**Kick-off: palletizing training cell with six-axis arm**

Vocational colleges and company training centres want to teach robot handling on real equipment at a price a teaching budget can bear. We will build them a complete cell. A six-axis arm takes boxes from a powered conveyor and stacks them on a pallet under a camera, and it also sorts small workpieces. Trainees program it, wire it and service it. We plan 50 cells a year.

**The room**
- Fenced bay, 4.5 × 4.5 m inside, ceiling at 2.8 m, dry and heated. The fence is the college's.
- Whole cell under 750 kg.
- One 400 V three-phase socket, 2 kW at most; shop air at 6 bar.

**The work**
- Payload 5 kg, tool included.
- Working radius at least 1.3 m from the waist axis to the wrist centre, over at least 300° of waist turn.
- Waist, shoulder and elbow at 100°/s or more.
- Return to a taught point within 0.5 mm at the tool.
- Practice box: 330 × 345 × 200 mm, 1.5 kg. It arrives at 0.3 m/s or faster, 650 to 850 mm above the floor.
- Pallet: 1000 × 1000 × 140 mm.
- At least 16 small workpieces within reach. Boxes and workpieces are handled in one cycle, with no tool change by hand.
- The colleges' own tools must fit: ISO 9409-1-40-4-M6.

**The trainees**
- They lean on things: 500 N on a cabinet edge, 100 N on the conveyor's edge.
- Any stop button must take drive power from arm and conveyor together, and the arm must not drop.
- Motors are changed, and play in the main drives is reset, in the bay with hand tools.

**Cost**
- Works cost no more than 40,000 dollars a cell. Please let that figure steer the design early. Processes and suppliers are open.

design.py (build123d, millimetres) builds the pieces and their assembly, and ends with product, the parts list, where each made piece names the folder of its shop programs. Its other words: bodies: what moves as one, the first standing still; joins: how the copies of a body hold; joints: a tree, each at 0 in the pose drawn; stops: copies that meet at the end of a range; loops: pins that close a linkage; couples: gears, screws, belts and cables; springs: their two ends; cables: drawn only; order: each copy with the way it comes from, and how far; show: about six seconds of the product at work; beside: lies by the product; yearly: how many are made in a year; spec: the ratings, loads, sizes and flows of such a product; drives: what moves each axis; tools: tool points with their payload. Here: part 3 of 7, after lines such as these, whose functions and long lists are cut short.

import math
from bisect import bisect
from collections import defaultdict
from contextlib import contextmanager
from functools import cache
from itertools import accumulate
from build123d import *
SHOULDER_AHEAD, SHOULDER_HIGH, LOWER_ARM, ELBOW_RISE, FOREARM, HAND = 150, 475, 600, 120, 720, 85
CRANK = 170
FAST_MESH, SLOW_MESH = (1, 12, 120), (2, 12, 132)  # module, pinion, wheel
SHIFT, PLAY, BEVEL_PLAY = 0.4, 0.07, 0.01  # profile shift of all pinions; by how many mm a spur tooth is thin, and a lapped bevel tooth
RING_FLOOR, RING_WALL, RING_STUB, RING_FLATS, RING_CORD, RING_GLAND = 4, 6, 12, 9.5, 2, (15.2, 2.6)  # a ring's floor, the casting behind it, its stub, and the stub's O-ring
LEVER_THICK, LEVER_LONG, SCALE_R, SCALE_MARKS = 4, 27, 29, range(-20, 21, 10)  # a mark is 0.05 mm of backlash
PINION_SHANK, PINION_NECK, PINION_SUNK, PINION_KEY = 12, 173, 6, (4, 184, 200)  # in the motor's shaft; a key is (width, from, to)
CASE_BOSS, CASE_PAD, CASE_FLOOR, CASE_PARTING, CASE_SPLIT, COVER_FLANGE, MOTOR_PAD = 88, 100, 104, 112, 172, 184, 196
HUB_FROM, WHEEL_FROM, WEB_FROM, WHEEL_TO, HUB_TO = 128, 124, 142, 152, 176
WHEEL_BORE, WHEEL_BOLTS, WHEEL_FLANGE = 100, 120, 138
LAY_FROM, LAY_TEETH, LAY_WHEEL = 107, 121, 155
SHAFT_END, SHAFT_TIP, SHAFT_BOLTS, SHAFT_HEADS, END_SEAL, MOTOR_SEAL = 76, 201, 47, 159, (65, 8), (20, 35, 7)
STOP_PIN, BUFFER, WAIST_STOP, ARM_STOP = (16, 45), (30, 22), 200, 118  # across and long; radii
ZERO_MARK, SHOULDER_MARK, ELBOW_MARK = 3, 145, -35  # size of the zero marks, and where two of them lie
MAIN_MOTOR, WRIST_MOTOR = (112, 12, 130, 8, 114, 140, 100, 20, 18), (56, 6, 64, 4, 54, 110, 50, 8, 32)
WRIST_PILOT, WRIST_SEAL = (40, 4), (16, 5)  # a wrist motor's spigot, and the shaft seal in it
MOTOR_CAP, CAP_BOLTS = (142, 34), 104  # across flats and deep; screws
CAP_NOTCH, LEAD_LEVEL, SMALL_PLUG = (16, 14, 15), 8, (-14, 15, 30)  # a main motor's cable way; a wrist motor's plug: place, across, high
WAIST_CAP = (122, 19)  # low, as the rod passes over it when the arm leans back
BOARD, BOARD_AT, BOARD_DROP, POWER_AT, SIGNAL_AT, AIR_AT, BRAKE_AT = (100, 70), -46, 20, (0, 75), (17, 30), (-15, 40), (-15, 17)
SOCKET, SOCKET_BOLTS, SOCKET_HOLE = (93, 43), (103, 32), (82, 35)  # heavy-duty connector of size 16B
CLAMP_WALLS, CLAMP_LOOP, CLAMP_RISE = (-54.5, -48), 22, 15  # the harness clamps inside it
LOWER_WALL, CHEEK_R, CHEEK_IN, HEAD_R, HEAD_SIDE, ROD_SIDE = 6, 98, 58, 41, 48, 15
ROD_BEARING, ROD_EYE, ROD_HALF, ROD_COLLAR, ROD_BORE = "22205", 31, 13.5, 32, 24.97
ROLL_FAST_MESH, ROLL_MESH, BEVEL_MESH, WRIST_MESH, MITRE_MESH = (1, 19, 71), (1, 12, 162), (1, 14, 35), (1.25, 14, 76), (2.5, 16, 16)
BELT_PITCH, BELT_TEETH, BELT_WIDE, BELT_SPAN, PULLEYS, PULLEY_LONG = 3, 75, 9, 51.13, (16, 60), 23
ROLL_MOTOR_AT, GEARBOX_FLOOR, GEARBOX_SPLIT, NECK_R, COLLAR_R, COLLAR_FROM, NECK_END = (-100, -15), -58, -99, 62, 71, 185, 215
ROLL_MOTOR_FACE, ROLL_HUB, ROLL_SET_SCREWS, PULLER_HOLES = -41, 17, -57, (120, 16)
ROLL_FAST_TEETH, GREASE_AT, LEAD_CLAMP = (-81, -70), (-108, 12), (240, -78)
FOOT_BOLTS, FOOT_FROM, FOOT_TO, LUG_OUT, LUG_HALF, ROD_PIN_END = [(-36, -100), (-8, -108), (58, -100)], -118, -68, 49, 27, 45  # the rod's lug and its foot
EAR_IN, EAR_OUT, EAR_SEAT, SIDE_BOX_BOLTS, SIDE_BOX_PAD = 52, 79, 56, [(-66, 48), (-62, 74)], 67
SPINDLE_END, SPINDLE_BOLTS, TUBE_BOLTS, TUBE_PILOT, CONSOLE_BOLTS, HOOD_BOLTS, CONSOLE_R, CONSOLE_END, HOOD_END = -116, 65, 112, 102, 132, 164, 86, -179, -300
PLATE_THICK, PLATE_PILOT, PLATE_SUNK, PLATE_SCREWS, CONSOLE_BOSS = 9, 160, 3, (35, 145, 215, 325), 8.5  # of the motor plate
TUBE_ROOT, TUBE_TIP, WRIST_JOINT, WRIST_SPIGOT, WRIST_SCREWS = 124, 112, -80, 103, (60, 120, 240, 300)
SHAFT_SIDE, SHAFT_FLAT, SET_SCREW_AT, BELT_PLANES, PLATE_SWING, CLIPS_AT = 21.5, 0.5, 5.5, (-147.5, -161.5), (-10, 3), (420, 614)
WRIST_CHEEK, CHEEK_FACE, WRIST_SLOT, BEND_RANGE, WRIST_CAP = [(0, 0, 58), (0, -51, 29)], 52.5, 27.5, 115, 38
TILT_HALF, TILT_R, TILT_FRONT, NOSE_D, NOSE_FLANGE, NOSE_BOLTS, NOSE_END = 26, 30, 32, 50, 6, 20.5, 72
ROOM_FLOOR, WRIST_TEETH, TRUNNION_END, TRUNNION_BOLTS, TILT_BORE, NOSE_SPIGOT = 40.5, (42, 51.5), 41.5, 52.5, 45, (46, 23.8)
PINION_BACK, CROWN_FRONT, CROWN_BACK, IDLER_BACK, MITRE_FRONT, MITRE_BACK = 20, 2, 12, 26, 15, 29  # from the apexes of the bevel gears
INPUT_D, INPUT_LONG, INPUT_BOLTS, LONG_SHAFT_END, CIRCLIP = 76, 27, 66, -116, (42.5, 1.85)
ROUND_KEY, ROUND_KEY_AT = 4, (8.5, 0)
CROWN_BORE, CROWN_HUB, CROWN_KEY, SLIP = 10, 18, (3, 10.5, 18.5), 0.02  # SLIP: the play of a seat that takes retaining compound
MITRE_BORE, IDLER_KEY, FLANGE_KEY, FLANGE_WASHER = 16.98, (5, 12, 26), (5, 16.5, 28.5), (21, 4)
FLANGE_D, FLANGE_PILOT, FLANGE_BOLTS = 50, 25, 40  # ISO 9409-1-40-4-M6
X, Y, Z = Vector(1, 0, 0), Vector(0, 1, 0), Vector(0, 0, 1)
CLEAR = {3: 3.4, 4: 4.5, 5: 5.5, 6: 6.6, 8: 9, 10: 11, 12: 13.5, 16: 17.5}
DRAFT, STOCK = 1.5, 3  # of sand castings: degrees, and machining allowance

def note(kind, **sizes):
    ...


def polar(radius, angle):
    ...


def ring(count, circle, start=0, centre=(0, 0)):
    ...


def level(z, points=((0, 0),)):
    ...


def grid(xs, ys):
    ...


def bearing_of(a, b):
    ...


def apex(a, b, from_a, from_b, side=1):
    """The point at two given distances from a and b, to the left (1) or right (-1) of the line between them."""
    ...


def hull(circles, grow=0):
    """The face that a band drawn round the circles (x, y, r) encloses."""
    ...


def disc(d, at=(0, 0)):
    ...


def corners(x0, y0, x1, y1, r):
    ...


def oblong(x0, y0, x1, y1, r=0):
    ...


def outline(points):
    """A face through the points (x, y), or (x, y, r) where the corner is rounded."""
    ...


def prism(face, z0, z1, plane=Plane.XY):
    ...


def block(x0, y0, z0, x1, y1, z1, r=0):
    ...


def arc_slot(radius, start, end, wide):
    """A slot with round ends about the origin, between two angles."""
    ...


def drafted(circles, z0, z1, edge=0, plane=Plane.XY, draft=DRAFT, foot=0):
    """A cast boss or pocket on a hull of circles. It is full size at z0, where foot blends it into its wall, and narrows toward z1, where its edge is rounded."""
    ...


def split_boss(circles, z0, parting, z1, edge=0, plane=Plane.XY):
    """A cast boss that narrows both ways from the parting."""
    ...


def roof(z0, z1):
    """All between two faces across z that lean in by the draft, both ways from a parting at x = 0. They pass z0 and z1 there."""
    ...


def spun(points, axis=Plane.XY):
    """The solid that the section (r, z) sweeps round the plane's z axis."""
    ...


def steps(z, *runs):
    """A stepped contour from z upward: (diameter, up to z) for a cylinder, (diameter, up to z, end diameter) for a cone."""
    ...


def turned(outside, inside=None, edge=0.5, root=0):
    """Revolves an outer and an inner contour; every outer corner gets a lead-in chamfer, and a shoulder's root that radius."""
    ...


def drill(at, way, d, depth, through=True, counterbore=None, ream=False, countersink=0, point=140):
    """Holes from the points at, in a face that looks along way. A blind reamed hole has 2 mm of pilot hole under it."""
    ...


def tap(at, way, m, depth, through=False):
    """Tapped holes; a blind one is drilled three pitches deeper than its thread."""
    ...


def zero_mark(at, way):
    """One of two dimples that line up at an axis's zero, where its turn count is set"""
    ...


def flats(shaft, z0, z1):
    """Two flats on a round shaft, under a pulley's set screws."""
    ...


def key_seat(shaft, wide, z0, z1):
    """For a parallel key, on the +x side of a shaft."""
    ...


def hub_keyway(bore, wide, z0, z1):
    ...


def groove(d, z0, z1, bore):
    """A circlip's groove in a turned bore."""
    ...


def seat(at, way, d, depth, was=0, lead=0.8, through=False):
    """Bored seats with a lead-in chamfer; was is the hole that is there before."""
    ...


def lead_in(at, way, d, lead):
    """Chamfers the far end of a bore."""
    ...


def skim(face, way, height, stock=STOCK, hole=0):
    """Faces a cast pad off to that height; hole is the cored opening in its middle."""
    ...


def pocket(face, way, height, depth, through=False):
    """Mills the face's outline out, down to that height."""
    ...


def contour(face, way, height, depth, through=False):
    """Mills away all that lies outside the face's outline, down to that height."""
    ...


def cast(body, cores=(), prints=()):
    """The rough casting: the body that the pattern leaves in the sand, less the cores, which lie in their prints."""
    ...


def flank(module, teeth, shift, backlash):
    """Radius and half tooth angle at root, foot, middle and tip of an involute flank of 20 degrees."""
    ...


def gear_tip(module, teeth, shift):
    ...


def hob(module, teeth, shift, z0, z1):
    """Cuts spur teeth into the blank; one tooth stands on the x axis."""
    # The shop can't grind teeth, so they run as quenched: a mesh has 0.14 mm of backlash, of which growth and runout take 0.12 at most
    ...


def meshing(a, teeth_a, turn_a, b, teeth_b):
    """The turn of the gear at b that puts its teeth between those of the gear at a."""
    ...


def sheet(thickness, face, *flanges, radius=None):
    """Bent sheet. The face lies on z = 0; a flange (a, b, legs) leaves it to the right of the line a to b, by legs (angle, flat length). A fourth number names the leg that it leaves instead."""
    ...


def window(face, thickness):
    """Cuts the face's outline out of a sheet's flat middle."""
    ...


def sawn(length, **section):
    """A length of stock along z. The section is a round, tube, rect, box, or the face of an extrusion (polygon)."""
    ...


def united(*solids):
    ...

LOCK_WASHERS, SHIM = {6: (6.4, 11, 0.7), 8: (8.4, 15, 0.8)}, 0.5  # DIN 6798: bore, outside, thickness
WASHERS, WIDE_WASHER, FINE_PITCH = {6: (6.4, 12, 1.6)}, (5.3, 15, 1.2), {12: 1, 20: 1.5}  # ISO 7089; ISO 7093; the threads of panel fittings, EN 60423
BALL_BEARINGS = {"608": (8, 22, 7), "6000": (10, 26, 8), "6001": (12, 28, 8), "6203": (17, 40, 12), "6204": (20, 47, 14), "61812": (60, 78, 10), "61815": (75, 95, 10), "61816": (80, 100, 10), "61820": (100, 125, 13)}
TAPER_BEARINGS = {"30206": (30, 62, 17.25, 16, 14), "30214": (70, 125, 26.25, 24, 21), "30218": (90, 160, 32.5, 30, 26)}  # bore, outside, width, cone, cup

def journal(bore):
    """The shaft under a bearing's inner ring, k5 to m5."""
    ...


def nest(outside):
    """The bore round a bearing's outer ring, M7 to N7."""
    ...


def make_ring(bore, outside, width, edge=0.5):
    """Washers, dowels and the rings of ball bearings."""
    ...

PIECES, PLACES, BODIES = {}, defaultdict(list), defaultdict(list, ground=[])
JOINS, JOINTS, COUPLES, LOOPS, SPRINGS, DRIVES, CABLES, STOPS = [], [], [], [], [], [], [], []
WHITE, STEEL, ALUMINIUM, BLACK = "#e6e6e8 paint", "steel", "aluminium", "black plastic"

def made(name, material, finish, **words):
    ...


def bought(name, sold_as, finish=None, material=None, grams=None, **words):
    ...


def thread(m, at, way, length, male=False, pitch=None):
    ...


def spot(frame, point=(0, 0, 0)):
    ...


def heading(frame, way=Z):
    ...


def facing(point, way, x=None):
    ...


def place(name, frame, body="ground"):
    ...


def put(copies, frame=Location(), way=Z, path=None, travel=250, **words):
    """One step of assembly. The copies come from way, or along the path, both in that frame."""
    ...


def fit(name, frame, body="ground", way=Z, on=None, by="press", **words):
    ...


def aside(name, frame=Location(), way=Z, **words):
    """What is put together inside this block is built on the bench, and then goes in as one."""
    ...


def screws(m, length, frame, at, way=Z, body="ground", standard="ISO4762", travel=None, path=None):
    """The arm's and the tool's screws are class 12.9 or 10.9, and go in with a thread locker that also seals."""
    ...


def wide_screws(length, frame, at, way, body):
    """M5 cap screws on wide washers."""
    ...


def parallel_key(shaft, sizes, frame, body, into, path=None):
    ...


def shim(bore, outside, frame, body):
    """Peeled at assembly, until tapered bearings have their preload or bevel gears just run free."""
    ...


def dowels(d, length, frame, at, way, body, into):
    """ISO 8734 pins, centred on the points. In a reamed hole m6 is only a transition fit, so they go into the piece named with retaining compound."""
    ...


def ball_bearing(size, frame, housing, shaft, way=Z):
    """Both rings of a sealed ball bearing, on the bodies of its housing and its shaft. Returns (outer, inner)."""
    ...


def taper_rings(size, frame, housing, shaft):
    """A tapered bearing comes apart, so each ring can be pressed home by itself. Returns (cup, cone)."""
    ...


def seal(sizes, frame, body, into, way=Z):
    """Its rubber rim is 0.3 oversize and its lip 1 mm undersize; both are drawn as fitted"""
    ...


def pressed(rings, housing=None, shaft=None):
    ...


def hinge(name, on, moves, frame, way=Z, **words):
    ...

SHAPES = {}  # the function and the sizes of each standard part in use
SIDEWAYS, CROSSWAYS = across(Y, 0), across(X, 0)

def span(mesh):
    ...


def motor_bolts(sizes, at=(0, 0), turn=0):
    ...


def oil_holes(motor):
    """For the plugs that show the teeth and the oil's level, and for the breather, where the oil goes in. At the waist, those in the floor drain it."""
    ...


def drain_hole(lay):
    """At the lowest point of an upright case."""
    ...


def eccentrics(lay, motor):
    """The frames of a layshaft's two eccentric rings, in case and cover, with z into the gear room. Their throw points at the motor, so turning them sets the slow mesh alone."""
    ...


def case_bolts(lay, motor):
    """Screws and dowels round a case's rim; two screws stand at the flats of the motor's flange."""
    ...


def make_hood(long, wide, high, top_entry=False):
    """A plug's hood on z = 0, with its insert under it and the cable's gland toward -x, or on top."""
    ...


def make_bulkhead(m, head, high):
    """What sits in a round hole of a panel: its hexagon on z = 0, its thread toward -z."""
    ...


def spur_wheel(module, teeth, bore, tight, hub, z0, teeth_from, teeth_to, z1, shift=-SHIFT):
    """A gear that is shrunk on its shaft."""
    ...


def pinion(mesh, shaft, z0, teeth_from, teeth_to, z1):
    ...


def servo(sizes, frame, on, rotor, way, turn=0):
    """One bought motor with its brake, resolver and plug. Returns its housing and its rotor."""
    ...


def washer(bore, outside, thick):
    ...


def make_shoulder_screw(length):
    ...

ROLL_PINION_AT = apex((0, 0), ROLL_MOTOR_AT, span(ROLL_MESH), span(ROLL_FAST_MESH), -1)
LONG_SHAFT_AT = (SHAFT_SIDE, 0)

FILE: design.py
WRIST_MOTOR_AT = apex((0, 0), LONG_SHAFT_AT, 46.5, BELT_SPAN, -1)
GEARBOX = [(0, 0, 101), (0, 18, 102), (38, 12, 98), (*ROLL_PINION_AT, 51), (*ROLL_MOTOR_AT, 53)]
FOOT = [(0, -109, 12), *[(*p, 12) for p in FOOT_BOLTS], (-34, -60, 22), (36, -56, 22)]  # of the rod's lug, on cover and housing
LEAD_CLAMP_SEAT = Pos(*ROLL_MOTOR_AT) * facing((*polar(GEARBOX[-1][2], LEAD_CLAMP[0]), LEAD_CLAMP[1]), Vector(*polar(1, LEAD_CLAMP[0])), Z)


def gearbox_bolts():
    rim = hull(GEARBOX, -6.5).outer_wire()
    start = rim.param_at_point(Vector(0, 113.5))
    at = lambda t: tuple(rim.position_at((start + t) % 1))[:2]
    return [p for k in range(9) for p in [at((k + 0.5) / 9)] if p[1] > -70], [at(k / 9) for k in (1, 6)]


def make_elbow_housing():
    floor, front = GEARBOX_FLOOR - 1.5, GEARBOX_FLOOR + 14
    box = prism(hull(GEARBOX), GEARBOX_SPLIT - 9, front + 9) & roof(GEARBOX_SPLIT - 5.5, front + 2.5)
    neck = spun([(0, front - 2), (NECK_R + 14, front - 2), (NECK_R + 5, front + 8), (NECK_R, front + 30), (NECK_R, COLLAR_FROM - 14), (COLLAR_R - 2, COLLAR_FROM - 2), (COLLAR_R, COLLAR_FROM + 3), (COLLAR_R, NECK_END + 9), (0, NECK_END + 9)]) & roof(GEARBOX_SPLIT, NECK_END + 4)
    ears = split_boss([(-ELBOW_RISE, 0, 44), (-52, -30, 22), (-42, 118, 14)], -62, 0, 62, 5, CROSSWAYS)
    bosses = [split_boss([(-ELBOW_RISE, 0, 42)], -EAR_OUT - STOCK, 0, EAR_OUT + STOCK, 2, CROSSWAYS), drafted([(*p, 10) for p in SIDE_BOX_BOLTS], 0, -SIDE_BOX_PAD - STOCK, 0, CROSSWAYS)]
    bosses.append(prism(hull(FOOT), GEARBOX_SPLIT - 9, FOOT_TO + 9) & roof(GEARBOX_SPLIT - 5.5, FOOT_TO))
    (motor_x, motor_y), half = ROLL_MOTOR_AT, WRIST_MOTOR[0] / 2
    bosses.append(drafted(corners(motor_y - half - 4, floor + 3, motor_y + half + 4, ROLL_MOTOR_FACE + 5, 5), 0, motor_x - half - 2, 0, CROSSWAYS))  # the roll motor's pad
    prints = [print_ & roof(GEARBOX_SPLIT - 40, NECK_END + 45) for print_ in (prism(hull(GEARBOX, -13), GEARBOX_SPLIT - 45, GEARBOX_SPLIT - 1), prism(disc(116), NECK_END + 1, NECK_END + 50))]
    room = united(drafted([(x, y, r - 13) for x, y, r in GEARBOX], GEARBOX_SPLIT - 1, floor, 3, draft=0.5), *prints,
                  spun([(0, floor - 1), (NECK_R - 8, floor - 1), (NECK_R - 8, 140), (44, 158), (44, COLLAR_FROM + 3), (58, COLLAR_FROM + 7), (58, NECK_END + 1), (0, NECK_END + 1)]))
    fork = split_boss([(-77, -27, 10), (-77, 110, 10), (-190, -50, 10), (-190, 60, 10), (-120, -58, 10)], -EAR_IN, 0, EAR_IN, 4, CROSSWAYS)
    bolts, pins = gearbox_bolts()
    with BuildPart() as housing:
        cast(united(box.fillet(11, [e for e in box.edges() if e.bounding_box().min.Z > front - 2 and e.bounding_box().size.X > 0.01]), neck, ears, *bosses), [room, fork], [*prints, fork])
        skim(hull(GEARBOX + FOOT, 1), -Z, GEARBOX_SPLIT, 5.5, hole=170)
        seat([(*ROLL_MOTOR_AT, floor)], -Z, WRIST_PILOT[0] + 0.03, ROLL_MOTOR_FACE + 4 - floor, lead=0.5, through=True)
        pocket(oblong(motor_y - half - 16, ROLL_MOTOR_FACE, motor_y + half + 16, ROLL_MOTOR_FACE + 24, 11), -X, motor_x + half + 0.4, 2 * half + 4)
        tap(level(ROLL_MOTOR_FACE, motor_bolts(WRIST_MOTOR, ROLL_MOTOR_AT)), Z, 4, 11.5)
        seat([(*ROLL_PINION_AT, floor)], -Z, nest(26), 9.5, lead=0.5)
        seat([(*ROLL_PINION_AT, floor + 9.5)], -Z, 20, 1, lead=0)
        tap(level(GEARBOX_SPLIT, bolts), -Z, 6, 16)
        tap(level(GEARBOX_SPLIT, FOOT_BOLTS), -Z, 10, FOOT_TO - GEARBOX_SPLIT, through=True)
        tap([spot(LEAD_CLAMP_SEAT, (0, 0, 0.5))], Vector(heading(LEAD_CLAMP_SEAT)), 8, 15, through=True)
        drill(level(GEARBOX_SPLIT, pins), -Z, 6, front + 2 - GEARBOX_SPLIT, ream=True)
        skim(disc(2 * COLLAR_R + 2), Z, NECK_END, 4, hole=116)
        seat([(0, 0, NECK_END)], Z, TUBE_ROOT + 3, 27, was=88)
        seat([(0, 0, 188)], Z, 110, 12, was=88)
        seat([(0, 0, 176)], Z, nest(100), 11, was=88)
        for s in (-1, 1):
            skim(disc(86, (-ELBOW_RISE, 0)), X * s, s * EAR_OUT)
            seat([(s * EAR_OUT, -ELBOW_RISE, 0)], X * s, nest(62), EAR_OUT - EAR_SEAT)
            seat([(s * EAR_SEAT, -ELBOW_RISE, 0)], X * s, 47, EAR_SEAT - EAR_IN, lead=0.5, through=True)
        skim(hull([(*p, 10) for p in SIDE_BOX_BOLTS]), -X, -SIDE_BOX_PAD)
        tap([(-SIDE_BOX_PAD, *p) for p in SIDE_BOX_BOLTS], -X, 5, 10)
        z, y = polar(35.5, ELBOW_MARK)
        zero_mark((EAR_OUT, y - ELBOW_RISE, z), X)
        zero_mark((COLLAR_R, 0, NECK_END - 7), X)
    return housing.part


def make_gearbox_cover():
    """The rod's lug stands on a foot that three screws of its own draw on the housing, and a web ties it to the bearing's boss."""
    face, back = GEARBOX_SPLIT + STOCK, GEARBOX_SPLIT - 11
    lug = drafted(corners(ROD_SIDE - 6, -ELBOW_RISE - LUG_HALF, LUG_OUT, -ELBOW_RISE + LUG_HALF, 9), face, -CRANK - 24, 6)
    foot = united(drafted([*FOOT, (0, 0, 56)], face, FOOT_FROM, 2), drafted([(ROD_SIDE + 18, -ELBOW_RISE - 8, 15), (*FOOT_BOLTS[-1], 11), (*FOOT_BOLTS[1], 11)], face, FOOT_FROM + 1, 2))
    bolts, pins = gearbox_bolts()
    with BuildPart() as cover:
        cast(united(drafted(GEARBOX, face, back, 2), drafted([(0, 0, 60)], back + 0.5, SPINDLE_END - 2, 3, foot=4), drafted([(*ROLL_PINION_AT, 20)], back + 1, back - 4, 3), foot, lug) - drafted([(0, 0, 44.5)], SPINDLE_END - 2, face))
        skim(hull([*GEARBOX, *FOOT, (27, -ELBOW_RISE, 38)], 1), Z, GEARBOX_SPLIT)
        seat([(*ROLL_PINION_AT, GEARBOX_SPLIT)], Z, nest(26), 8, lead=0.5)
        seat([(*ROLL_PINION_AT, GEARBOX_SPLIT - 8)], Z, 20, 1, lead=0)
        drill(level(GEARBOX_SPLIT, pins), Z, 6.02, 11, ream=True)
        drill(level(GEARBOX_SPLIT, bolts), Z, CLEAR[6], 11)
        tap([(*GREASE_AT, GEARBOX_SPLIT)], Z, 8, 11, through=True)
        seat([(0, 0, SPINDLE_END - 2)], -Z, nest(95), 12, was=86)
        drill(level(FOOT_FROM, FOOT_BOLTS), -Z, CLEAR[10], GEARBOX_SPLIT - FOOT_FROM, counterbore=(17, 2.5))
        low, high, tail, toe = -ELBOW_RISE - 42, -ELBOW_RISE + 42, -CRANK - 40, -ELBOW_RISE - 2
        pocket(outline([(low, tail, 11), (high, tail, 11), (high, FOOT_FROM - 4, 11), (toe, FOOT_FROM - 4), (toe, face + 14, 11), (low, face + 14, 11)]), -X, ROD_SIDE, ROD_SIDE + 12)  # room for the rod
        seat([(LUG_OUT, -ELBOW_RISE, -CRANK)], X, ROD_COLLAR + 2, LUG_OUT - ROD_PIN_END, lead=0)
        seat([(ROD_SIDE, -ELBOW_RISE, -CRANK)], -X, ROD_BORE, ROD_PIN_END - ROD_SIDE, through=True)
    return cover.part


def console_bolts():
    return ring(4, SPINDLE_BOLTS, 45)


def plate_bolts():
    return [polar(CONSOLE_BOLTS / 2, turn) for turn in PLATE_SCREWS]


def clip_seat(z):
    """On the forearm's far side: z out of its wall, and x along it."""
    root, end = NECK_END + 31, FOREARM + WRIST_JOINT - 30
    slope = (TUBE_ROOT - TUBE_TIP) / 2 / (end - root) * (z < end)
    return facing((TUBE_TIP / 2 + slope * (end - z), 0, z), Vector(1, 0, slope), Vector(-slope, 0, 1))


def make_spindle():
    with BuildPart() as spindle:
        turned(steps(SPINDLE_END, (journal(75), -80), (79, 163), (79, 165, journal(80)), (journal(80), 175), (90, NECK_END - 14), (TUBE_ROOT - 1, NECK_END + 1), (TUBE_PILOT, NECK_END + 6)), steps(SPINDLE_END, (55, NECK_END + 6)))
        drill(level(NECK_END + 1, ring(8, TUBE_BOLTS)), Z, CLEAR[5], 15)
        tap(level(SPINDLE_END, console_bolts()), -Z, 5, 13)
    return spindle.part

def make_forearm_tube():
    root, end = NECK_END + 1, FOREARM + WRIST_JOINT
    with BuildPart() as tube:
        turned(steps(root, (TUBE_ROOT, root + 30), (TUBE_ROOT, end - 30, TUBE_TIP), (TUBE_TIP, end)), steps(root, (TUBE_PILOT + 0.04, root + 6), (100, end - 21), (WRIST_SPIGOT + 0.05, end)), 0.4)
        tap(level(root, ring(8, TUBE_BOLTS)), -Z, 5, 13)
        for a in WRIST_SCREWS:
            drill([(*polar(TUBE_TIP / 2, a), end - 10)], Vector(*polar(1, a)), CLEAR[5], 6)
        for clip in map(clip_seat, CLIPS_AT):
            tap([spot(clip, (0, 0, 0.1))], Vector(heading(clip)), 4, round(clip.position.X - 49), through=True)
        zero_mark((TUBE_ROOT / 2, 0, root + 8), X)
    return tube.part


def make_roll_wheel():
    (circle, hole), z0, z1 = PULLER_HOLES, -96, -84
    with BuildPart() as wheel:
        add(spur_wheel(*ROLL_MESH[::2], 75, 0.07, 82, -106, z0, z1, -80))
        drill(level(z1, ring(3, circle)), Z, hole, z1 - z0)  # for a puller's claws
    return wheel.part


def make_roll_pinion():
    return pinion(ROLL_MESH, journal(10), GEARBOX_SPLIT - 8, GEARBOX_SPLIT, ROLL_FAST_TEETH[0], GEARBOX_FLOOR + 8)


def make_roll_lay_wheel():
    return spur_wheel(*ROLL_FAST_MESH[::2], 10, 0.025, 14, ROLL_FAST_TEETH[0], *ROLL_FAST_TEETH, GEARBOX_FLOOR)


def make_roll_motor_pinion():
    """Two set screws bear on the flats of the motor's shaft. It passes the bore of the motor's spigot, so it comes out with the motor."""
    z0, z1 = ROLL_FAST_TEETH
    with BuildPart() as gear:
        add(spur_wheel(*ROLL_FAST_MESH[:2], WRIST_MOTOR[7], -0.01, ROLL_HUB, z0 - 1, z0 - 1, z1 + 1, ROLL_MOTOR_FACE - WRIST_PILOT[1] - 2, SHIFT))
        for out in (X, Y):
            tap([out * ROLL_HUB / 2 + Z * ROLL_SET_SCREWS], out, 4, 5.2, through=True)
    return gear.part


def both_ways(point):
    return [point, (-point[0], -point[1])]


def make_motor_console():
    floor, rim, wall = SPINDLE_END - 15, CONSOLE_END - PLATE_SUNK, PLATE_PILOT / 2 - 1
    room = (disc(2 * wall) - [hull([(x, y, CONSOLE_BOSS), (1.5 * x, 1.5 * y, CONSOLE_BOSS)]) for x, y in plate_bolts()]).face()
    room = room.fillet_2d(9, [v for v in room.vertices() if math.hypot(v.X, v.Y) > wall - 0.1 and abs(v.Y) > 1])
    with BuildPart() as console:
        turned(steps(rim, (2 * CONSOLE_R, SPINDLE_END - 5), (81, SPINDLE_END)), steps(rim, (PLATE_PILOT, CONSOLE_END), (CONSOLE_BOLTS - 2 * CONSOLE_BOSS - 3, floor), (0, SPINDLE_END)))
        pocket(room, -Z, floor, floor - CONSOLE_END)  # it leaves a boss under each of the plate's screws
        seat(level(floor, both_ways(LONG_SHAFT_AT)), -Z, nest(26), 8, lead=0.5)
        drill(level(floor + 8, both_ways(LONG_SHAFT_AT)), -Z, 20, 7)
        drill(level(floor, console_bolts()), -Z, CLEAR[5], 15, counterbore=(9.5, 5.5))
        tap(level(CONSOLE_END, plate_bolts()), -Z, 5, 12)
        for s, z in zip((1, -1), BELT_PLANES):
            out = Vector(*LONG_SHAFT_AT).normalized() * s
            drill([out * CONSOLE_R + Z * (z + s * (PULLEY_LONG - 6.5 - SET_SCREW_AT))], out, 4, 8)  # a key reaches the pulleys' set screws
    return console.part


def make_motor_plate():
    """It turns on its spigot in the console while the hood is off: one way both belts hang slack, the other way they tighten, 0.3 mm a degree. Four M5 in closed slots clamp it with 200 N m."""
    rim = PLATE_THICK - PLATE_SUNK - 0.2
    with BuildPart() as plate:
        turned(steps(0, (2 * CONSOLE_R, rim), (PLATE_PILOT - 0.2, PLATE_THICK)))
        for turn in PLATE_SCREWS:
            pocket(arc_slot(CONSOLE_BOLTS / 2, turn + PLATE_SWING[0], turn + PLATE_SWING[1], CLEAR[5]), Z, 0, PLATE_THICK, through=True)
        seat(level(PLATE_THICK, both_ways(polar(52, bearing_of((0, 0), WRIST_MOTOR_AT) + 90))), Z, 32, PLATE_THICK, lead=0.5, through=True)  # to guide and feel the belts, and for a bar that turns the plate
        seat(level(PLATE_THICK, both_ways(WRIST_MOTOR_AT)), Z, WRIST_MOTOR[4] + 0.05, PLATE_THICK, lead=0.5, through=True)
        tap(level(PLATE_THICK, [p for at in both_ways(WRIST_MOTOR_AT) for p in motor_bolts(WRIST_MOTOR, at, bearing_of((0, 0), at))]), Z, 4, PLATE_THICK, through=True)
        tap(level(rim, ring(6, HOOD_BOLTS)), Z, 3, rim, through=True)
    return plate.part


def hood_holes():
    return both_ways(polar(math.hypot(*WRIST_MOTOR_AT) + SMALL_PLUG[0], bearing_of((0, 0), WRIST_MOTOR_AT)))


def make_motor_hood():
    z, r = CONSOLE_END - PLATE_THICK, CONSOLE_R - 7.5
    with BuildPart() as hood:
        add(prism(outline([(*p, 26) for p in ring(6, 2 * (r + 0.5) / math.cos(math.pi / 6), 30)]), HOOD_END, HOOD_END + 20))
        fillet(hood.faces().sort_by(Axis.Z)[0].edges(), 6)
        add(spun([(0, HOOD_END + 20), *steps(HOOD_END + 20, (2 * r, z - 5), (2 * CONSOLE_R, z)), (0, z)]))
        add(prism(disc(2 * r - 7), HOOD_END + 4, z), mode=Mode.SUBTRACT)
        drill(level(z, ring(6, HOOD_BOLTS)), Z, CLEAR[3], 5)
        drill(level(HOOD_END, hood_holes()), -Z, 20, 4)  # for the motors' plugs
    return hood.part


def make_side_box():
    """Covers the roll motor and shields the cables under it."""
    z0, z1, x0, x1 = GEARBOX_FLOOR + 17, COLLAR_FROM - 4, -146, -SIDE_BOX_PAD
    with BuildPart() as box:
        add(prism(outline([(-50, z0), (20, z0), (20, z1, 6), (-112, z1, 6), (-112, z1 - 24), (-50, z1 - 24)]), x0, x1, CROSSWAYS))
        fillet([e for e in box.faces().sort_by(Axis.X)[0].edges() if e.center().Y > 15 or e.center().Z > z1 - 3], 4)
        add(prism(outline([(-47, z0), (17, z0), (17, z1 - 3), (-109, z1 - 3), (-109, z1 - 24), (-47, z1 - 24)]), x0 + 3, x1, CROSSWAYS), mode=Mode.SUBTRACT)
        add(block(x1 - 4, -78, 36, x1, -47, 86))
        add([prism(disc(2 * NECK_R + 30), z0, z0 + 16), prism(disc(2 * COLLAR_R + 2), z1 - 10, z1), block(x0 + 3, -51, 92, x1, -46, z1 - 20)], mode=Mode.SUBTRACT)
        drill([(x1 - 4, *p) for p in SIDE_BOX_BOLTS], -X, CLEAR[5], 4)
    return box.part


@cache
def make_pulley(teeth, bore):
    """HTD 3M, with its hub on z = 0. Only the small one has flanges, so the belt slips on over the large one."""
    r, flange = teeth * BELT_PITCH / (2 * math.pi) - 0.38, 4 * (teeth == PULLEYS[0])
    with BuildPart() as pulley:
        runs = [(2 * r + flange, 11), (2 * r, PULLEY_LONG - 1), (2 * r + flange, PULLEY_LONG)] if flange else [(bore + 10, 11), (2 * r, PULLEY_LONG - 1)]
        add(spun([(bore / 2 + 0.01, 0), *steps(0, (bore + 5, 1), (bore + 10, 10), *runs), (bore / 2 + 0.01, runs[-1][1])]))
        add([Rot(0, 0, 360 * k / teeth) * prism(outline([(r - 1.25, -0.45), (r + 0.1, -1.1), (r + 0.1, 1.1), (r - 1.25, 0.45)]), 11, PULLEY_LONG - 1) for k in range(teeth)], mode=Mode.SUBTRACT)
        add([prism(disc(4), 0, bore / 2 + 6, Plane((0, 0, SET_SCREW_AT), z_dir=way)) for way in (X, Y)], mode=Mode.SUBTRACT)
    return pulley.part


def belt_run():
    """Pitch radii, the slant of the runs and their length."""
    r1, r2 = [n * BELT_PITCH / (2 * math.pi) for n in PULLEYS]
    slant = math.asin((r1 - r2) / BELT_SPAN)
    return r1, r2, slant, BELT_SPAN * math.cos(slant)


def make_belt():
    r1, r2, a, run = belt_run()

    def at(s, h):
        if s < run:
            return (r1 + h) * math.sin(a) + s * math.cos(a), (r1 + h) * math.cos(a) - s * math.sin(a)
        if (s := s - run) < r2 * (math.pi - 2 * a):
            return BELT_SPAN + (r2 + h) * math.sin(a + s / r2), (r2 + h) * math.cos(a + s / r2)
        if (s := s - r2 * (math.pi - 2 * a)) < run:
            return BELT_SPAN + (r2 + h) * math.sin(a) - s * math.cos(a), -(r2 + h) * math.cos(a) - s * math.sin(a)
        return (r1 + h) * math.sin(a - (s - run) / r1), -(r1 + h) * math.cos(a - (s - run) / r1)

    teeth = [at((k + 0.5) * BELT_PITCH + u, h) for k in range(BELT_TEETH) for u, h in ((-1, -0.38), (-0.4, -1.5), (0.4, -1.5), (1, -0.38))]
    with BuildPart() as belt:
        add(prism(Face(hull([(0, 0, r1 + 0.8), (BELT_SPAN, 0, r2 + 0.8)]).outer_wire(), [Wire.make_polygon(teeth)]), -BELT_WIDE / 2, BELT_WIDE / 2))
    return belt.part


# ======================================================================== arm: wrist
WRIST_LAY = -span(WRIST_MESH)  # the layshafts lie behind the bend axis
INPUT_FACE = WRIST_LAY - PINION_BACK
CROWN_SEAT = SHAFT_SIDE - CROWN_BACK
ALONG_BEND = [facing((0, 0, 0), X * s, Z) for s in (-1, 1)]  # z out through a cheek, x forward


def input_bolts():
    return [polar(INPUT_BOLTS / 2, turn) for turn in WRIST_SCREWS]


def cheek_bolts():
    """Round the rim of a cheek, as (y, z)."""
    (_, _, front), (_, z, rear) = WRIST_CHEEK
    return [polar(front - 5.2, turn) for turn in (-22, 34, 90, 146, 202)] + [(y, z + v) for y, v in (polar(rear - 5.2, turn) for turn in (-130, -50))]


def trunnion_bolts():
    return ring(6, TRUNNION_BOLTS)[1:]


def nose_bolts():
    return grid(*[(-NOSE_BOLTS, NOSE_BOLTS)] * 2)


def make_wrist_housing():
    """A fork. Each cheek holds a spur stage behind its cover, and the two bevel stages lie in pockets behind the slot; all are shut in with their grease."""
    back, side, reach = WRIST_JOINT - 20, CHEEK_FACE + STOCK, WRIST_CHEEK[0][2] + 20
    body = united(spun([(0, back - 9), (TUBE_TIP / 2, back - 9), (TUBE_TIP / 2, WRIST_JOINT + 20), (CHEEK_FACE - 4, -25), (0, -25)]) & roof(back - STOCK, 0), split_boss(WRIST_CHEEK, -side, 0, side, 3, CROSSWAYS))
    flare = lambda y: -(TILT_HALF + 2) / math.sin(math.radians(BEND_RANGE)) + y / math.tan(math.radians(BEND_RANGE))
    slot = prism(outline([(0, flare(0)), (reach, flare(reach)), (reach, reach), (-reach, reach), (-reach, flare(reach))]) + disc(2 * TILT_R + 4), -WRIST_SLOT, WRIST_SLOT, CROSSWAYS)
    bore = split_boss([(0, 0, TILT_R + 3)], -reach, 0, reach, 0, CROSSWAYS)
    rear = prism(disc(INPUT_D - 2 * STOCK), back - 45, INPUT_FACE - STOCK) & roof(back - 40, 0)
    pockets = [prism(hull([(0, z, 19) for z in (WRIST_LAY, back)]), *sorted((s * (CROWN_SEAT - 1.5), s * (SHAFT_SIDE + 0.5))), CROSSWAYS) for s in (-1, 1)]
    with BuildPart() as housing:
        cast(body, [united(slot, bore), united(rear, *pockets)], [slot, bore, rear])
        for s in (1, -1):
            lay = lambda x: [(s * x, 0, WRIST_LAY)]
            pocket(hull(WRIST_CHEEK, 0.5), X * s, s * CHEEK_FACE, 4)
            pocket(hull([(0, 0, 49), (0, WRIST_LAY, 16)]), X * s, s * ROOM_FLOOR, CHEEK_FACE - ROOM_FLOOR)
            seat([(s * ROOM_FLOOR, 0, 0)], X * s, nest(78), 11, was=60, lead=0.5)
            seat([(s * (ROOM_FLOOR - 11), 0, 0)], X * s, 72, ROOM_FLOOR - 10.5 - WRIST_SLOT, was=60, lead=0)
            seat(lay(ROOM_FLOOR), X * s, nest(28), 8.5, lead=0.5)
            seat(lay(ROOM_FLOOR - 8.5), X * s, 24, ROOM_FLOOR - 8 - CROWN_SEAT + 1, lead=0)
            seat(lay(CROWN_SEAT - 1.5), X * s, nest(22), 6, lead=0.5)
            seat(lay(CROWN_SEAT - 7.5), X * s, 16, 1, lead=0)
            tap([(s * CHEEK_FACE, *p) for p in cheek_bolts()], X * s, 3, 8)
        skim(disc(TUBE_TIP + 2), -Z, back, hole=INPUT_D - 2 * STOCK)
        contour(disc(WRIST_SPIGOT), -Z, WRIST_JOINT, 20)
        seat([(0, 0, back)], -Z, INPUT_D + 0.03, INPUT_FACE - back)
        seat(level(INPUT_FACE, both_ways(LONG_SHAFT_AT)), -Z, 20, 10, lead=0)
        tap(level(INPUT_FACE, input_bolts()), -Z, 4, 10)
        drill([(0, INPUT_BOLTS / 2, INPUT_FACE)], -Z, 4, 6, through=False, ream=True)
        for a in WRIST_SCREWS:
            tap([(*polar(WRIST_SPIGOT / 2, a), WRIST_JOINT - 10)], Vector(*polar(1, a)), 5, (WRIST_SPIGOT - INPUT_D) / 2 + 0.5, through=True)
        zero_mark((WRIST_SLOT + 6, 0, WRIST_CHEEK[0][2] - 0.7), Z)
    return housing.part


def make_wrist_cover():
    """It goes on with flange sealant."""
    with BuildPart() as cover:
        sheet(3, hull(WRIST_CHEEK, -1.5))
        window(disc(WRIST_CAP - 6), 3)  # the grease goes in here
        drill(level(3, cheek_bolts()), Z, CLEAR[3], 3)
    return cover.part


def make_wrist_cap():
    with BuildPart() as cap:
        turned(steps(0, (WRIST_CAP - 6.2, 3), (WRIST_CAP, 4.5)))
    return cap.part


def make_input_block():
    """It carries both bevel pinions. Their thrust goes into the shoulders at its back, and the housing shuts the bearings in from the front."""
    with BuildPart() as part:
        turned(steps(-INPUT_LONG, (INPUT_D, 0)))
        seat(level(0, both_ways(LONG_SHAFT_AT)), Z, nest(26), INPUT_LONG - 3, lead=0.5)
        drill(level(3 - INPUT_LONG, both_ways(LONG_SHAFT_AT)), Z, 20, 3)
        drill(level(0, input_bolts()), Z, CLEAR[4], INPUT_LONG)
        drill([(0, INPUT_BOLTS / 2, 0)], Z, 4.02, 7, through=False, ream=True)
    return part.part


def make_input_spacer():
    return washer(21, 25.8, INPUT_LONG - 3 - 2 * BALL_BEARINGS["6000"][2])


def make_shaft_coupling():
    front = INPUT_FACE - INPUT_LONG + 3
    with BuildPart() as sleeve:
        turned(steps(LONG_SHAFT_END - 16, (15, front)), edge=0.3)
        drill([(0, 0, LONG_SHAFT_END - 16)], -Z, 10.03, front - LONG_SHAFT_END + 16, ream=True)
    return sleeve.part


def make_long_shaft():
    with BuildPart() as shaft:
        sawn(FOREARM + LONG_SHAFT_END - CONSOLE_END - 1, type="round", d=10)
        flats(10, 0, 46)
    return shaft.part


def make_wrist_pinion():
    """It slides by hand through its keyed crown gear and into the small bearing: dry while the shim is tried, and at last with retaining compound."""
    module, teeth, _ = WRIST_MESH
    with BuildPart() as shaft:
        turned(steps(CROWN_SEAT - 7.5, (8 - SLIP, CROWN_SEAT), (CROWN_BORE - SLIP, SHAFT_SIDE - CROWN_FRONT), (journal(12), ROOM_FLOOR), (15, ROOM_FLOOR + 1), (gear_tip(module, teeth, SHIFT), WRIST_TEETH[1])), edge=0.3)
        key_seat(CROWN_BORE, *CROWN_KEY)
        hob(module, teeth, SHIFT, ROOM_FLOOR + 1, WRIST_TEETH[1])
    return shaft.part


def make_bend_wheel():
    """The screws of its trunnion clamp it on the tilt housing."""
    (module, _, teeth), (z0, z1) = WRIST_MESH, WRIST_TEETH
    with BuildPart() as wheel:
        hub = steps(TRUNNION_END - 2.5, (33.97, TRUNNION_END), (64, z0, 68))
        turned(hub + steps(z0, (gear_tip(module, teeth, -SHIFT), z1)), steps(TRUNNION_END - 2.5, (24, z1 - 5), (64, z1)), 0.5, 0.5)
        drill(level(z1 - 5, trunnion_bolts()), Z, CLEAR[4], z1 - 5 - TRUNNION_END)
        hob(module, teeth, -SHIFT, z0, z1)
    return wheel.part


def round_keyway():
    """Half of the seat of the pin that lies between the idler shaft and its wheel."""
    top, depth = WRIST_TEETH[1], 11
    note("keyway", at=level(top, [ROUND_KEY_AT]), way=Z, d=ROUND_KEY, depth=depth)
    add(prism(disc(ROUND_KEY, ROUND_KEY_AT), top - depth, top), mode=Mode.SUBTRACT)


def make_turn_wheel():
    with BuildPart() as wheel:
        add(spur_wheel(*WRIST_MESH[::2], 17, 0.04, 24, TRUNNION_END - 3, *WRIST_TEETH, WRIST_TEETH[1]))
        round_keyway()
    return wheel.part


def make_tilt_housing():
    """A closed drum between two trunnions, with the mitre gears inside."""
    half, r = TILT_HALF, TILT_R + 2
    with BuildPart() as housing:
        note("block", low=(-half, -r, -r), high=(half, r, TILT_FRONT + 2))
        add(block(-half, -r, -r, half, r, TILT_FRONT + 2))
        for s, side in zip((-1, 1), ALONG_BEND):
            contour(hull([(0, 0, TILT_R), *[(y, TILT_FRONT - 1, 1) for y in (1 - half, half - 1)]]), X * s, 0, half, through=True)
            tap([spot(side, p) for p in level(half, trunnion_bolts())], X * s, 4, 11)
        seat([(half, 0, 0)], X, TILT_BORE, 2 * half, lead=0.4, through=True)
        lead_in([(-half, 0, 0)], -X, TILT_BORE, 0.4)
        seat([(0, 0, TILT_FRONT)], Z, NOSE_SPIGOT[0], TILT_FRONT - 10, lead=0.5)
        tap(level(TILT_FRONT, nose_bolts()), Z, 4, 8)
    return housing.part


def make_trunnion():
    with BuildPart() as part:
        turned(steps(TILT_HALF - 2, (TILT_BORE - 0.03, TILT_HALF), (journal(60), TRUNNION_END - 2), (64.5, TRUNNION_END)), steps(TILT_HALF - 2, (nest(40), TRUNNION_END - 3), (34, TRUNNION_END)), 0.4)
        drill(level(TRUNNION_END, trunnion_bolts()), Z, CLEAR[4], TRUNNION_END - TILT_HALF, countersink=9.2)
    return part.part


def make_idler_shaft():
    with BuildPart() as shaft:
        turned(steps(3 - TRUNNION_END, (journal(17), -IDLER_BACK - SHIM), (20, MITRE_FRONT), (journal(17), WRIST_TEETH[1])))
        key_seat(17, *IDLER_KEY)
        round_keyway()
    return shaft.part


def make_nose():
    """The flange's bearings go in from behind, up to the lip at its tip, and a circlip shuts them in."""
    (spigot, end), half = NOSE_SPIGOT, TILT_HALF
    with BuildPart() as nose:
        turned(steps(end, (spigot - 0.03, TILT_FRONT), (70, TILT_FRONT + NOSE_FLANGE), (NOSE_D, NOSE_END)), steps(end, (nest(40), NOSE_END - 3), (34, NOSE_END)), 0.4)
        groove(CIRCLIP[0], MITRE_BACK + SHIM - CIRCLIP[1], MITRE_BACK + SHIM, nest(40))
        contour(oblong(-half, -half, half, half, half - NOSE_BOLTS), -Z, TILT_FRONT + NOSE_FLANGE, NOSE_FLANGE, through=True)
        drill(level(TILT_FRONT, nose_bolts()), -Z, CLEAR[4], NOSE_FLANGE)
        zero_mark((NOSE_D / 2, 0, NOSE_END - 8), X)
    return nose.part


def make_circlip():
    with BuildPart() as clip:
        add(prism(disc(CIRCLIP[0]) - disc(CIRCLIP[0] - 6, (0.9, 0)) - oblong(0, -3, CIRCLIP[0], 3), 0, CIRCLIP[1] - 0.1))
        add([prism(disc(5.5, (17.6, y)), 0, CIRCLIP[1] - 0.1) for y in (-5.5, 5.5)])
        add([prism(disc(2.5, (17.6, y)), 0, CIRCLIP[1]) for y in (-5.5, 5.5)], mode=Mode.SUBTRACT)
    return clip.part


def make_flange_spacer():
    return washer(34, 39.8, NOSE_END - 3 - MITRE_BACK - SHIM - 2 * BALL_BEARINGS["6203"][2])


def make_tool_flange():
    with BuildPart() as flange:
        turned(steps(MITRE_FRONT, (journal(17), NOSE_END - 3), (23, NOSE_END + 1), (FLANGE_D, HAND)), steps(MITRE_FRONT, (0, HAND - 5), (FLANGE_PILOT, HAND)))
        key_seat(17, *FLANGE_KEY)
        tap([(0, 0, MITRE_FRONT)], -Z, 4, 10)
        tap(level(HAND, ring(4, FLANGE_BOLTS, 45)), Z, 6, HAND - NOSE_END - 1, through=True)
        drill([(0, FLANGE_BOLTS / 2, HAND)], Z, 6, HAND - NOSE_END - 1, ream=True)
        zero_mark((FLANGE_D / 2, 0, HAND - 7), X)
    return flange.part


def make_flange_washer():
    """Screwed on the end of the flange's shaft, it backs the mitre gear, and so keeps the flange in the nose."""
    d, thick = FLANGE_WASHER
    with BuildPart() as part:
        sheet(thick, disc(d))
        drill([(0, 0, thick)], Z, CLEAR[4], thick, countersink=9.2)
    return part.part


@cache
def make_bevel(module, teeth, mate, bore, hub, front, back, shank, key):
    """A straight bevel gear about z, its apex at the origin and one tooth on x. Without a bore it has a shank of 10."""
    cone = math.atan2(teeth, mate)
    reach, c, s = module * teeth / 2 / math.sin(cone), math.cos(cone), math.sin(cone)
    toe, shape = 0.68, flank(module, teeth / c, 0.3 * ((teeth < mate) - (teeth > mate)), BEVEL_PLAY)
    side = [polar(r, a) for r, a in shape[shape[0] == shape[1]:]]
    side.insert(0, (side[0][0] - 0.5, side[0][1]))
    heel = [Vector(u * c, w, reach / c - u * s) for u, w in side + [(u, -w) for u, w in side[::-1]]]
    root = Vector(shape[0][0] * c, reach / c - shape[0][0] * s)
    tooth = Solid.make_loft([Wire.make_polygon([p * k for p in heel]) for k in (toe + 0.005, 0.995)], True)
    rim = root + Vector(-c, s) * 2
    nose = [(hub / 2, front), (hub / 2, root.Y * toe)] if front < root.Y * toe - 1 else []
    tail = [(journal(10) / 2, back), (journal(10) / 2, back + shank - 0.3), (4.7, back + shank), (0, back + shank)] if shank else [(bore / 2, back)]
    with BuildPart() as gear:
        add(spun([(bore / 2, min(front, root.Y * toe)), *nose, (root.X * toe, min(front, root.Y * toe) if not nose else root.Y * toe), (root.X, root.Y), *[(rim.X, rim.Y)] * (rim.X > hub / 2), (hub / 2, rim.Y), (hub / 2, back), *tail]))
        if key:
            hub_keyway(bore, key, 0, back)
        add([tooth.rotate(Axis.Z, 360 * k / teeth) for k in range(teeth)], clean=False)
    return gear.part


def bevel(name, frame, body, module, teeth, mate, bore, hub, front, back, shank=0, key=0, **words):
    held = "shank ground to 10" if shank else f"bore ground to {bore:g} within 0.005, keyway {key} wide"
    SHAPES[bought(name, f"straight bevel gear m{module}, {teeth} teeth for {mate}, {held}, hardened and lapped", STEEL, "steel")] = make_bevel, (module, teeth, mate, bore, hub, front, back, shank, key)
    return fit(name, frame, body, **words)


# ======================================================================== arm: putting it together
for piece in ("Base", "Waist case", "Turntable", "Shoulder case", "Elbow drive case"):
    made(piece, "cast iron", WHITE)
for piece in ("Lower arm", "Crank", "Parallel rod"):
    made(piece, "ductile iron", WHITE)
for piece in ("Shoulder cover", "Elbow drive cover", "Elbow housing", "Gearbox cover", "Wrist housing"):
    made(piece, "aluminium A356", WHITE)
for piece in ("Waist column", "Shoulder shaft", "Spindle", "Rod pin", "Elbow pin", "Idler shaft", "Trunnion", "Tool flange"):
    made(piece, "alloy steel 42CrMo4", STEEL)
for piece in ("Main wheel", "Roll wheel", "Lay wheel", "Roll lay wheel", "Bend wheel", "Turn wheel", "Layshaft", "Motor pinion", "Roll motor pinion", "Roll pinion", "Wrist pinion"):
    made(piece, "case-hardening steel 16MnCr5", STEEL)
for piece in ("Bearing carrier", "Rod washer", "Flange washer", "Setting lever", "Shaft coupling"):
    made(piece, "mild steel S235", "zinc steel")
for piece in ("Eccentric ring", "Elbow spacer"):
    made(piece, "steel C45", STEEL)
for piece in ("Forearm tube", "Motor console", "Motor plate", "Wrist cover", "Spring foot", "Spring head"):
    made(piece, "aluminium 6061-T6", WHITE)
for piece in ("Motor cap", "Waist motor cap", "Motor hood", "Side box"):
    made(piece, "PA12", WHITE)
for piece in ("Floor plate", "Pedestal tube", "Pedestal top"):
    made(piece, "mild steel S235", "#bdbfc4 paint")
for piece in ("Connector plate", "Lifting bracket", "Elbow cap"):
    made(piece, "mild steel S235", WHITE)
for piece in ("Outer sleeve", "Inner sleeve"):
    made(piece, "PVC", "#e6e6e8 plastic")
made("Measurement board", "FR4", "green")
bought("Standoff", "brass pillar M3, 20 long, tapped through", "brass", "brass", threads=[thread(3, (0, 0, 0), Z, BOARD_DROP)])
# Poles: 18 for the phases, 12 for the brakes, and earth in the frame.
bought("Power socket", "heavy-duty connector set size 16B, 32 poles 500 V 16 A and earth: panel socket, locking lever and plug", "#8a8d92 paint", "aluminium", 210)
SHAPES[bought("Power plug", PIECES["Power socket"]["bought"], "#8a8d92 paint", "aluminium", 260)] = make_hood, (*SOCKET, 60, True)
for piece, sold, finish, sizes in (("Signal socket", "round 12-pole socket M20 x 1.5 with its plug", "nickel", (20, 22, 45)), ("Air bulkhead", "bulkhead union M12 x 1 for 6 mm air tube", "nickel", (12, 12, 16)), ("Brake button", "brake release button M12 x 1, 24 V 2 A, momentary", "nickel", (12, 10, 8))):
    SHAPES[bought(piece, sold, finish, "brass", threads=[thread(sizes[0], (0, 0, 0), -Z, 16, True, FINE_PITCH[sizes[0]])])] = make_bulkhead, sizes
for piece in ("Tilt housing", "Nose"):
    made(piece, "aluminium 7075-T6", WHITE)
for piece in ("Flange spacer", "Input block", "Input spacer"):
    made(piece, "aluminium 6061-T6", ALUMINIUM)
made("Harness guide", "PA12", BLACK)
made("Long shaft", "hardened shaft steel", STEEL)
made("Wrist cap", "aluminium 6061-T6", "#23243a paint")
made("Spring", "spring steel", STEEL)
SHAPES[bought("Spring bush", "oiled bronze bush, 16 bore, 20 outside, 19 long", "bronze", "sintered bronze")] = make_ring, (16.03, 20, 19)
for piece, sold in (("Oil plug", "sealing plug M8"), ("Breather", "breather plug M8 with sintered filter")):
    bought(piece, f"{sold}, hexagon socket, 8 long", "zinc steel", "steel", threads=[thread(8, (0, 0, 0), -Z, 8, True)])
bought("Circlip", "bore circlip DIN 472, 40 x 1.75, for a groove {} x {}".format(*CIRCLIP), "blackened steel", "spring steel", flexible=True)
bought("O-ring", f"ORING {RING_STUB}x{RING_CORD}", "black rubber", "rubber NBR")
bought("Lead seal", "slit rubber cable insert, bore 10", "black rubber", "rubber")
bought("Harness clamp", f"cushioned harness clamp, loop {CLAMP_LOOP}, stud M8", "black rubber", "steel", 18, threads=[thread(8, (0, 0, 0), -Z, 7, True)])
SHAPES[bought("Bonded seal", "steel washer with a bonded rubber lip for M6, 6.1 x 11 x 1.3", "zinc steel", "steel")] = make_ring, (6.1, 11, 1.3, 0.1)
SHAPES[bought("Stop pin", "unhardened parallel pin, {} across to m6, {} long".format(*STOP_PIN), STEEL, "steel")] = make_ring, (0, *STOP_PIN)
SHAPES[bought("Buffer", "polyurethane buffer sleeve {} x {} x {}, 90 Shore A".format(STOP_PIN[0], *BUFFER), "black rubber", "rubber")] = make_ring, (STOP_PIN[0] - 0.3, *BUFFER, 1)
for piece, length in (("Shoulder screw", 20), ("Long shoulder screw", 25)):
    SHAPES[bought(piece, f"shoulder screw ISO 7379, 16 x {length}, M12", "zinc steel", "steel", threads=[thread(12, (0, 0, 0), -Z, 18, True)])] = make_shoulder_screw, (length,)
bought("End seal", "rubber-cased end cover {} x {}, nbr".format(*END_SEAL), "black rubber", "rubber", 22)
bought("Filter regulator", "air filter and regulator with gauge and relief, set to 5 bar, coupling plug in, 6 mm tube out", "dark grey plastic", "PA6", 240)
bought("Belt", f"timing belt round-tooth {BELT_PITCH} mm, {BELT_WIDE} wide, endless, {BELT_PITCH * BELT_TEETH} long, {BELT_TEETH} teeth", "black rubber", "rubber", 4.4, flexible=True)
for piece, teeth, bore in (("Motor pulley", PULLEYS[0], WRIST_MOTOR[7]), ("Shaft pulley", PULLEYS[1], 10)):
    holes = [thread(4, tuple(way * (bore / 2 + 5) + Z * SET_SCREW_AT), -way, 5) for way in (X, Y)]
    SHAPES[bought(piece, f"pulley for a round-tooth belt of {BELT_PITCH} x {BELT_WIDE}, {teeth} teeth, finish bored {bore}, hub tapped twice", ALUMINIUM, "aluminium", threads=holes)] = make_pulley, (teeth, bore)


def couple(follows, drive, ratio, *between):
    COUPLES.append({"follows": follows, "drive": drive, "ratio": ratio, "between": list(between)})


def oil_plugs(frame, z, holes, way, breather=False):
    """With a breather, that takes the last hole."""
    put([place("Breather" if breather and p == holes[-1] else "Oil plug", frame * facing((*p, z), way), "turntable") for p in holes], frame, way, travel=20)


def end_stop(frame, body, into):
    """The buffer takes a slow overrun. In a hard one the pin bends, and is replaced."""
    pin = fit("Stop pin", frame * Pos(0, 0, BUFFER[1] - STOP_PIN[1]), body, on=into, by="glue", travel=40)
    fit("Buffer", frame, body, on=pin, travel=40)


def eccentric_ring(at):
    """Its O-ring is oiled, and passes the stub's flats on a sleeve."""
    setter = fit("Eccentric ring", at, "turntable", -Z, travel=40)
    fit("O-ring", at * Pos(0, 0, -RING_GLAND[1] / 2), "turntable", -Z, travel=40)
    return setter


def setting_lever(at):
    """Lever and screw go on an eccentric ring's stub from outside."""
    fit("Setting lever", at * Pos(0, 0, -RING_WALL - LEVER_THICK), "turntable", -Z, travel=20)
    wide_screws(8, at, [(0, 0, -RING_WALL - LEVER_THICK)], -Z, "turntable")

def main_train(axis, frame, case, bearing, output, lay, motor, turn, sense, shaft_name):
    """Both shafts get their bearings under the press, and slide into the case in mesh. Returns the output shaft and what the cover has to take."""
    width, bore = TAPER_BEARINGS[bearing][2], TAPER_BEARINGS[bearing][0]
    lip, (low_ring, high_ring) = 10 + 2 * (bore > 80), eccentrics(lay, motor)
    seal((bore, bore + 20, lip), frame * Pos(0, 0, round(HUB_FROM - width - 3.75 - lip)), "turntable", case)
    inner = taper_rings(bearing, frame * Pos(0, 0, HUB_FROM - width), "turntable", output)
    outer = taper_rings(bearing, frame * facing((0, 0, HUB_TO + width), -Z), "turntable", output)
    put(inner[0], frame)
    lay_turn = meshing((0, 0), SLOW_MESH[2], turn, lay, SLOW_MESH[1])
    with aside(f"{axis} gears", frame):
        shaft = fit(shaft_name, frame * Rot(0, 0, turn), output)
        put(inner[1], frame, -Z)
        wheel = fit("Main wheel", frame * Rot(0, 0, turn), output)
        screws(10, 20, frame * Rot(0, 0, turn), level(WHEEL_TO, ring(8, WHEEL_BOLTS)), body=output)
        put(outer[1], frame)
        with aside(f"{axis} layshaft", frame, Vector(*lay).normalized()):
            layshaft = fit("Layshaft", frame * Pos(*lay) * Rot(0, 0, lay_turn), f"{axis} layshaft")
            low = ball_bearing("6204", frame * Pos(*lay, LAY_FROM), "turntable", f"{axis} layshaft", -Z)
            pressed(low, eccentric_ring(frame * low_ring), layshaft)  # the outer ring lies on a split plate
            lay_wheel = fit("Lay wheel", frame * Pos(*lay), f"{axis} layshaft", on=layshaft)
            with aside(f"{axis} ring", frame, travel=40):  # warmed to 80 C, ring and bearing slide on the journal
                setter = eccentric_ring(frame * high_ring)
                pressed(ball_bearing("6204", frame * Pos(*lay, CASE_SPLIT), "turntable", f"{axis} layshaft", -Z), setter, layshaft)
    setting_lever(frame * low_ring)
    pressed(inner, case, shaft)
    hinge(f"{axis} layshaft", "turntable", f"{axis} layshaft", frame * Pos(*lay, LAY_TEETH), Z * sense)
    return shaft, wheel, layshaft, lay_wheel, outer


def close_train(axis, frame, case, cover_name, bearing, lay, motor, sense, joint, parts):
    """Closes a gear case and fits its motor."""
    shaft, wheel, layshaft, lay_wheel, outer = parts
    outside, width = TAPER_BEARINGS[bearing][1:3]
    bolts, pins = case_bolts(lay, motor)
    dowels(6, 16, frame, level(CASE_SPLIT, pins), Z, "turntable", case)
    with aside(f"{axis} cover", frame):
        cover = fit(cover_name, frame, "turntable")
        shim(outside - 14, outside - 1, frame * facing((0, 0, HUB_TO + width + SHIM), -Z), "turntable")
        put(outer[0], frame, -Z)
        seal(MOTOR_SEAL, frame * facing((*motor, MOTOR_PAD - 4.5), -Z), "turntable", cover, -Z)
    screws(6, 22, frame, level(COVER_FLANGE - 1.5, bolts), body="turntable")
    setting_lever(frame * eccentrics(lay, motor)[1])
    oil_plugs(frame, COVER_FLANGE + 4.5, oil_holes(motor), Z, breather=True)
    if axis != "waist":
        oil_plugs(frame, COVER_FLANGE, [drain_hole(lay)], Z)
    pressed(outer, cover, shaft)
    seat_ = frame * Pos(*motor, MOTOR_PAD) * Rot(0, 0, bearing_of(motor, lay))
    with aside(f"{axis} motor", frame):
        turn = meshing(lay, FAST_MESH[2], 0, motor, FAST_MESH[1])
        housing, rotor = servo(MAIN_MOTOR, seat_, "turntable", f"{axis} rotor", Z, turn - bearing_of(motor, lay))
        with aside(f"{axis} pinion", at := frame * Pos(*motor) * Rot(0, 0, turn), -Z, travel=60):
            small = fit("Motor pinion", at, f"{axis} rotor", on=rotor, by="glue")
            parallel_key(PINION_SHANK, PINION_KEY, at, f"{axis} rotor", small)
        screws(4, 55, at, [(0, 0, LAY_WHEEL)], -Z, f"{axis} rotor")
    screws(8, 25, seat_, level(MAIN_MOTOR[1], motor_bolts(MAIN_MOTOR)), body="turntable")
    cap = seat_ * Pos(0, 0, MAIN_MOTOR[5])
    name, (wide, deep) = ("Waist motor cap", WAIST_CAP) if axis == "waist" else ("Motor cap", MOTOR_CAP)
    with aside(f"{axis} motor cap", cap):
        fit("Lead seal", cap * Pos(-wide / 2, 0, 0), "turntable", -Z, on=fit(name, cap, "turntable"), travel=25)
    screws(4, deep + 6, cap, level(deep - 4, ring(4, CAP_BOLTS, 45)), body="turntable")
    hinge(f"{axis} rotor", "turntable", f"{axis} rotor", seat_, Z * sense)
    couple(f"{axis} layshaft", joint, SLOW_MESH[2] / SLOW_MESH[1] * (1 if axis == "waist" else -1), layshaft, wheel)
    couple(f"{axis} rotor", f"{axis} layshaft", -FAST_MESH[2] / FAST_MESH[1], small, lay_wheel)
    DRIVES.append({"joint": axis, "by": [housing, rotor], "rated": 440, "peak": 1200, "speed": 120, "brake": True, **({"with": "shoulder"} if axis == "elbow" else {})})
    return cover
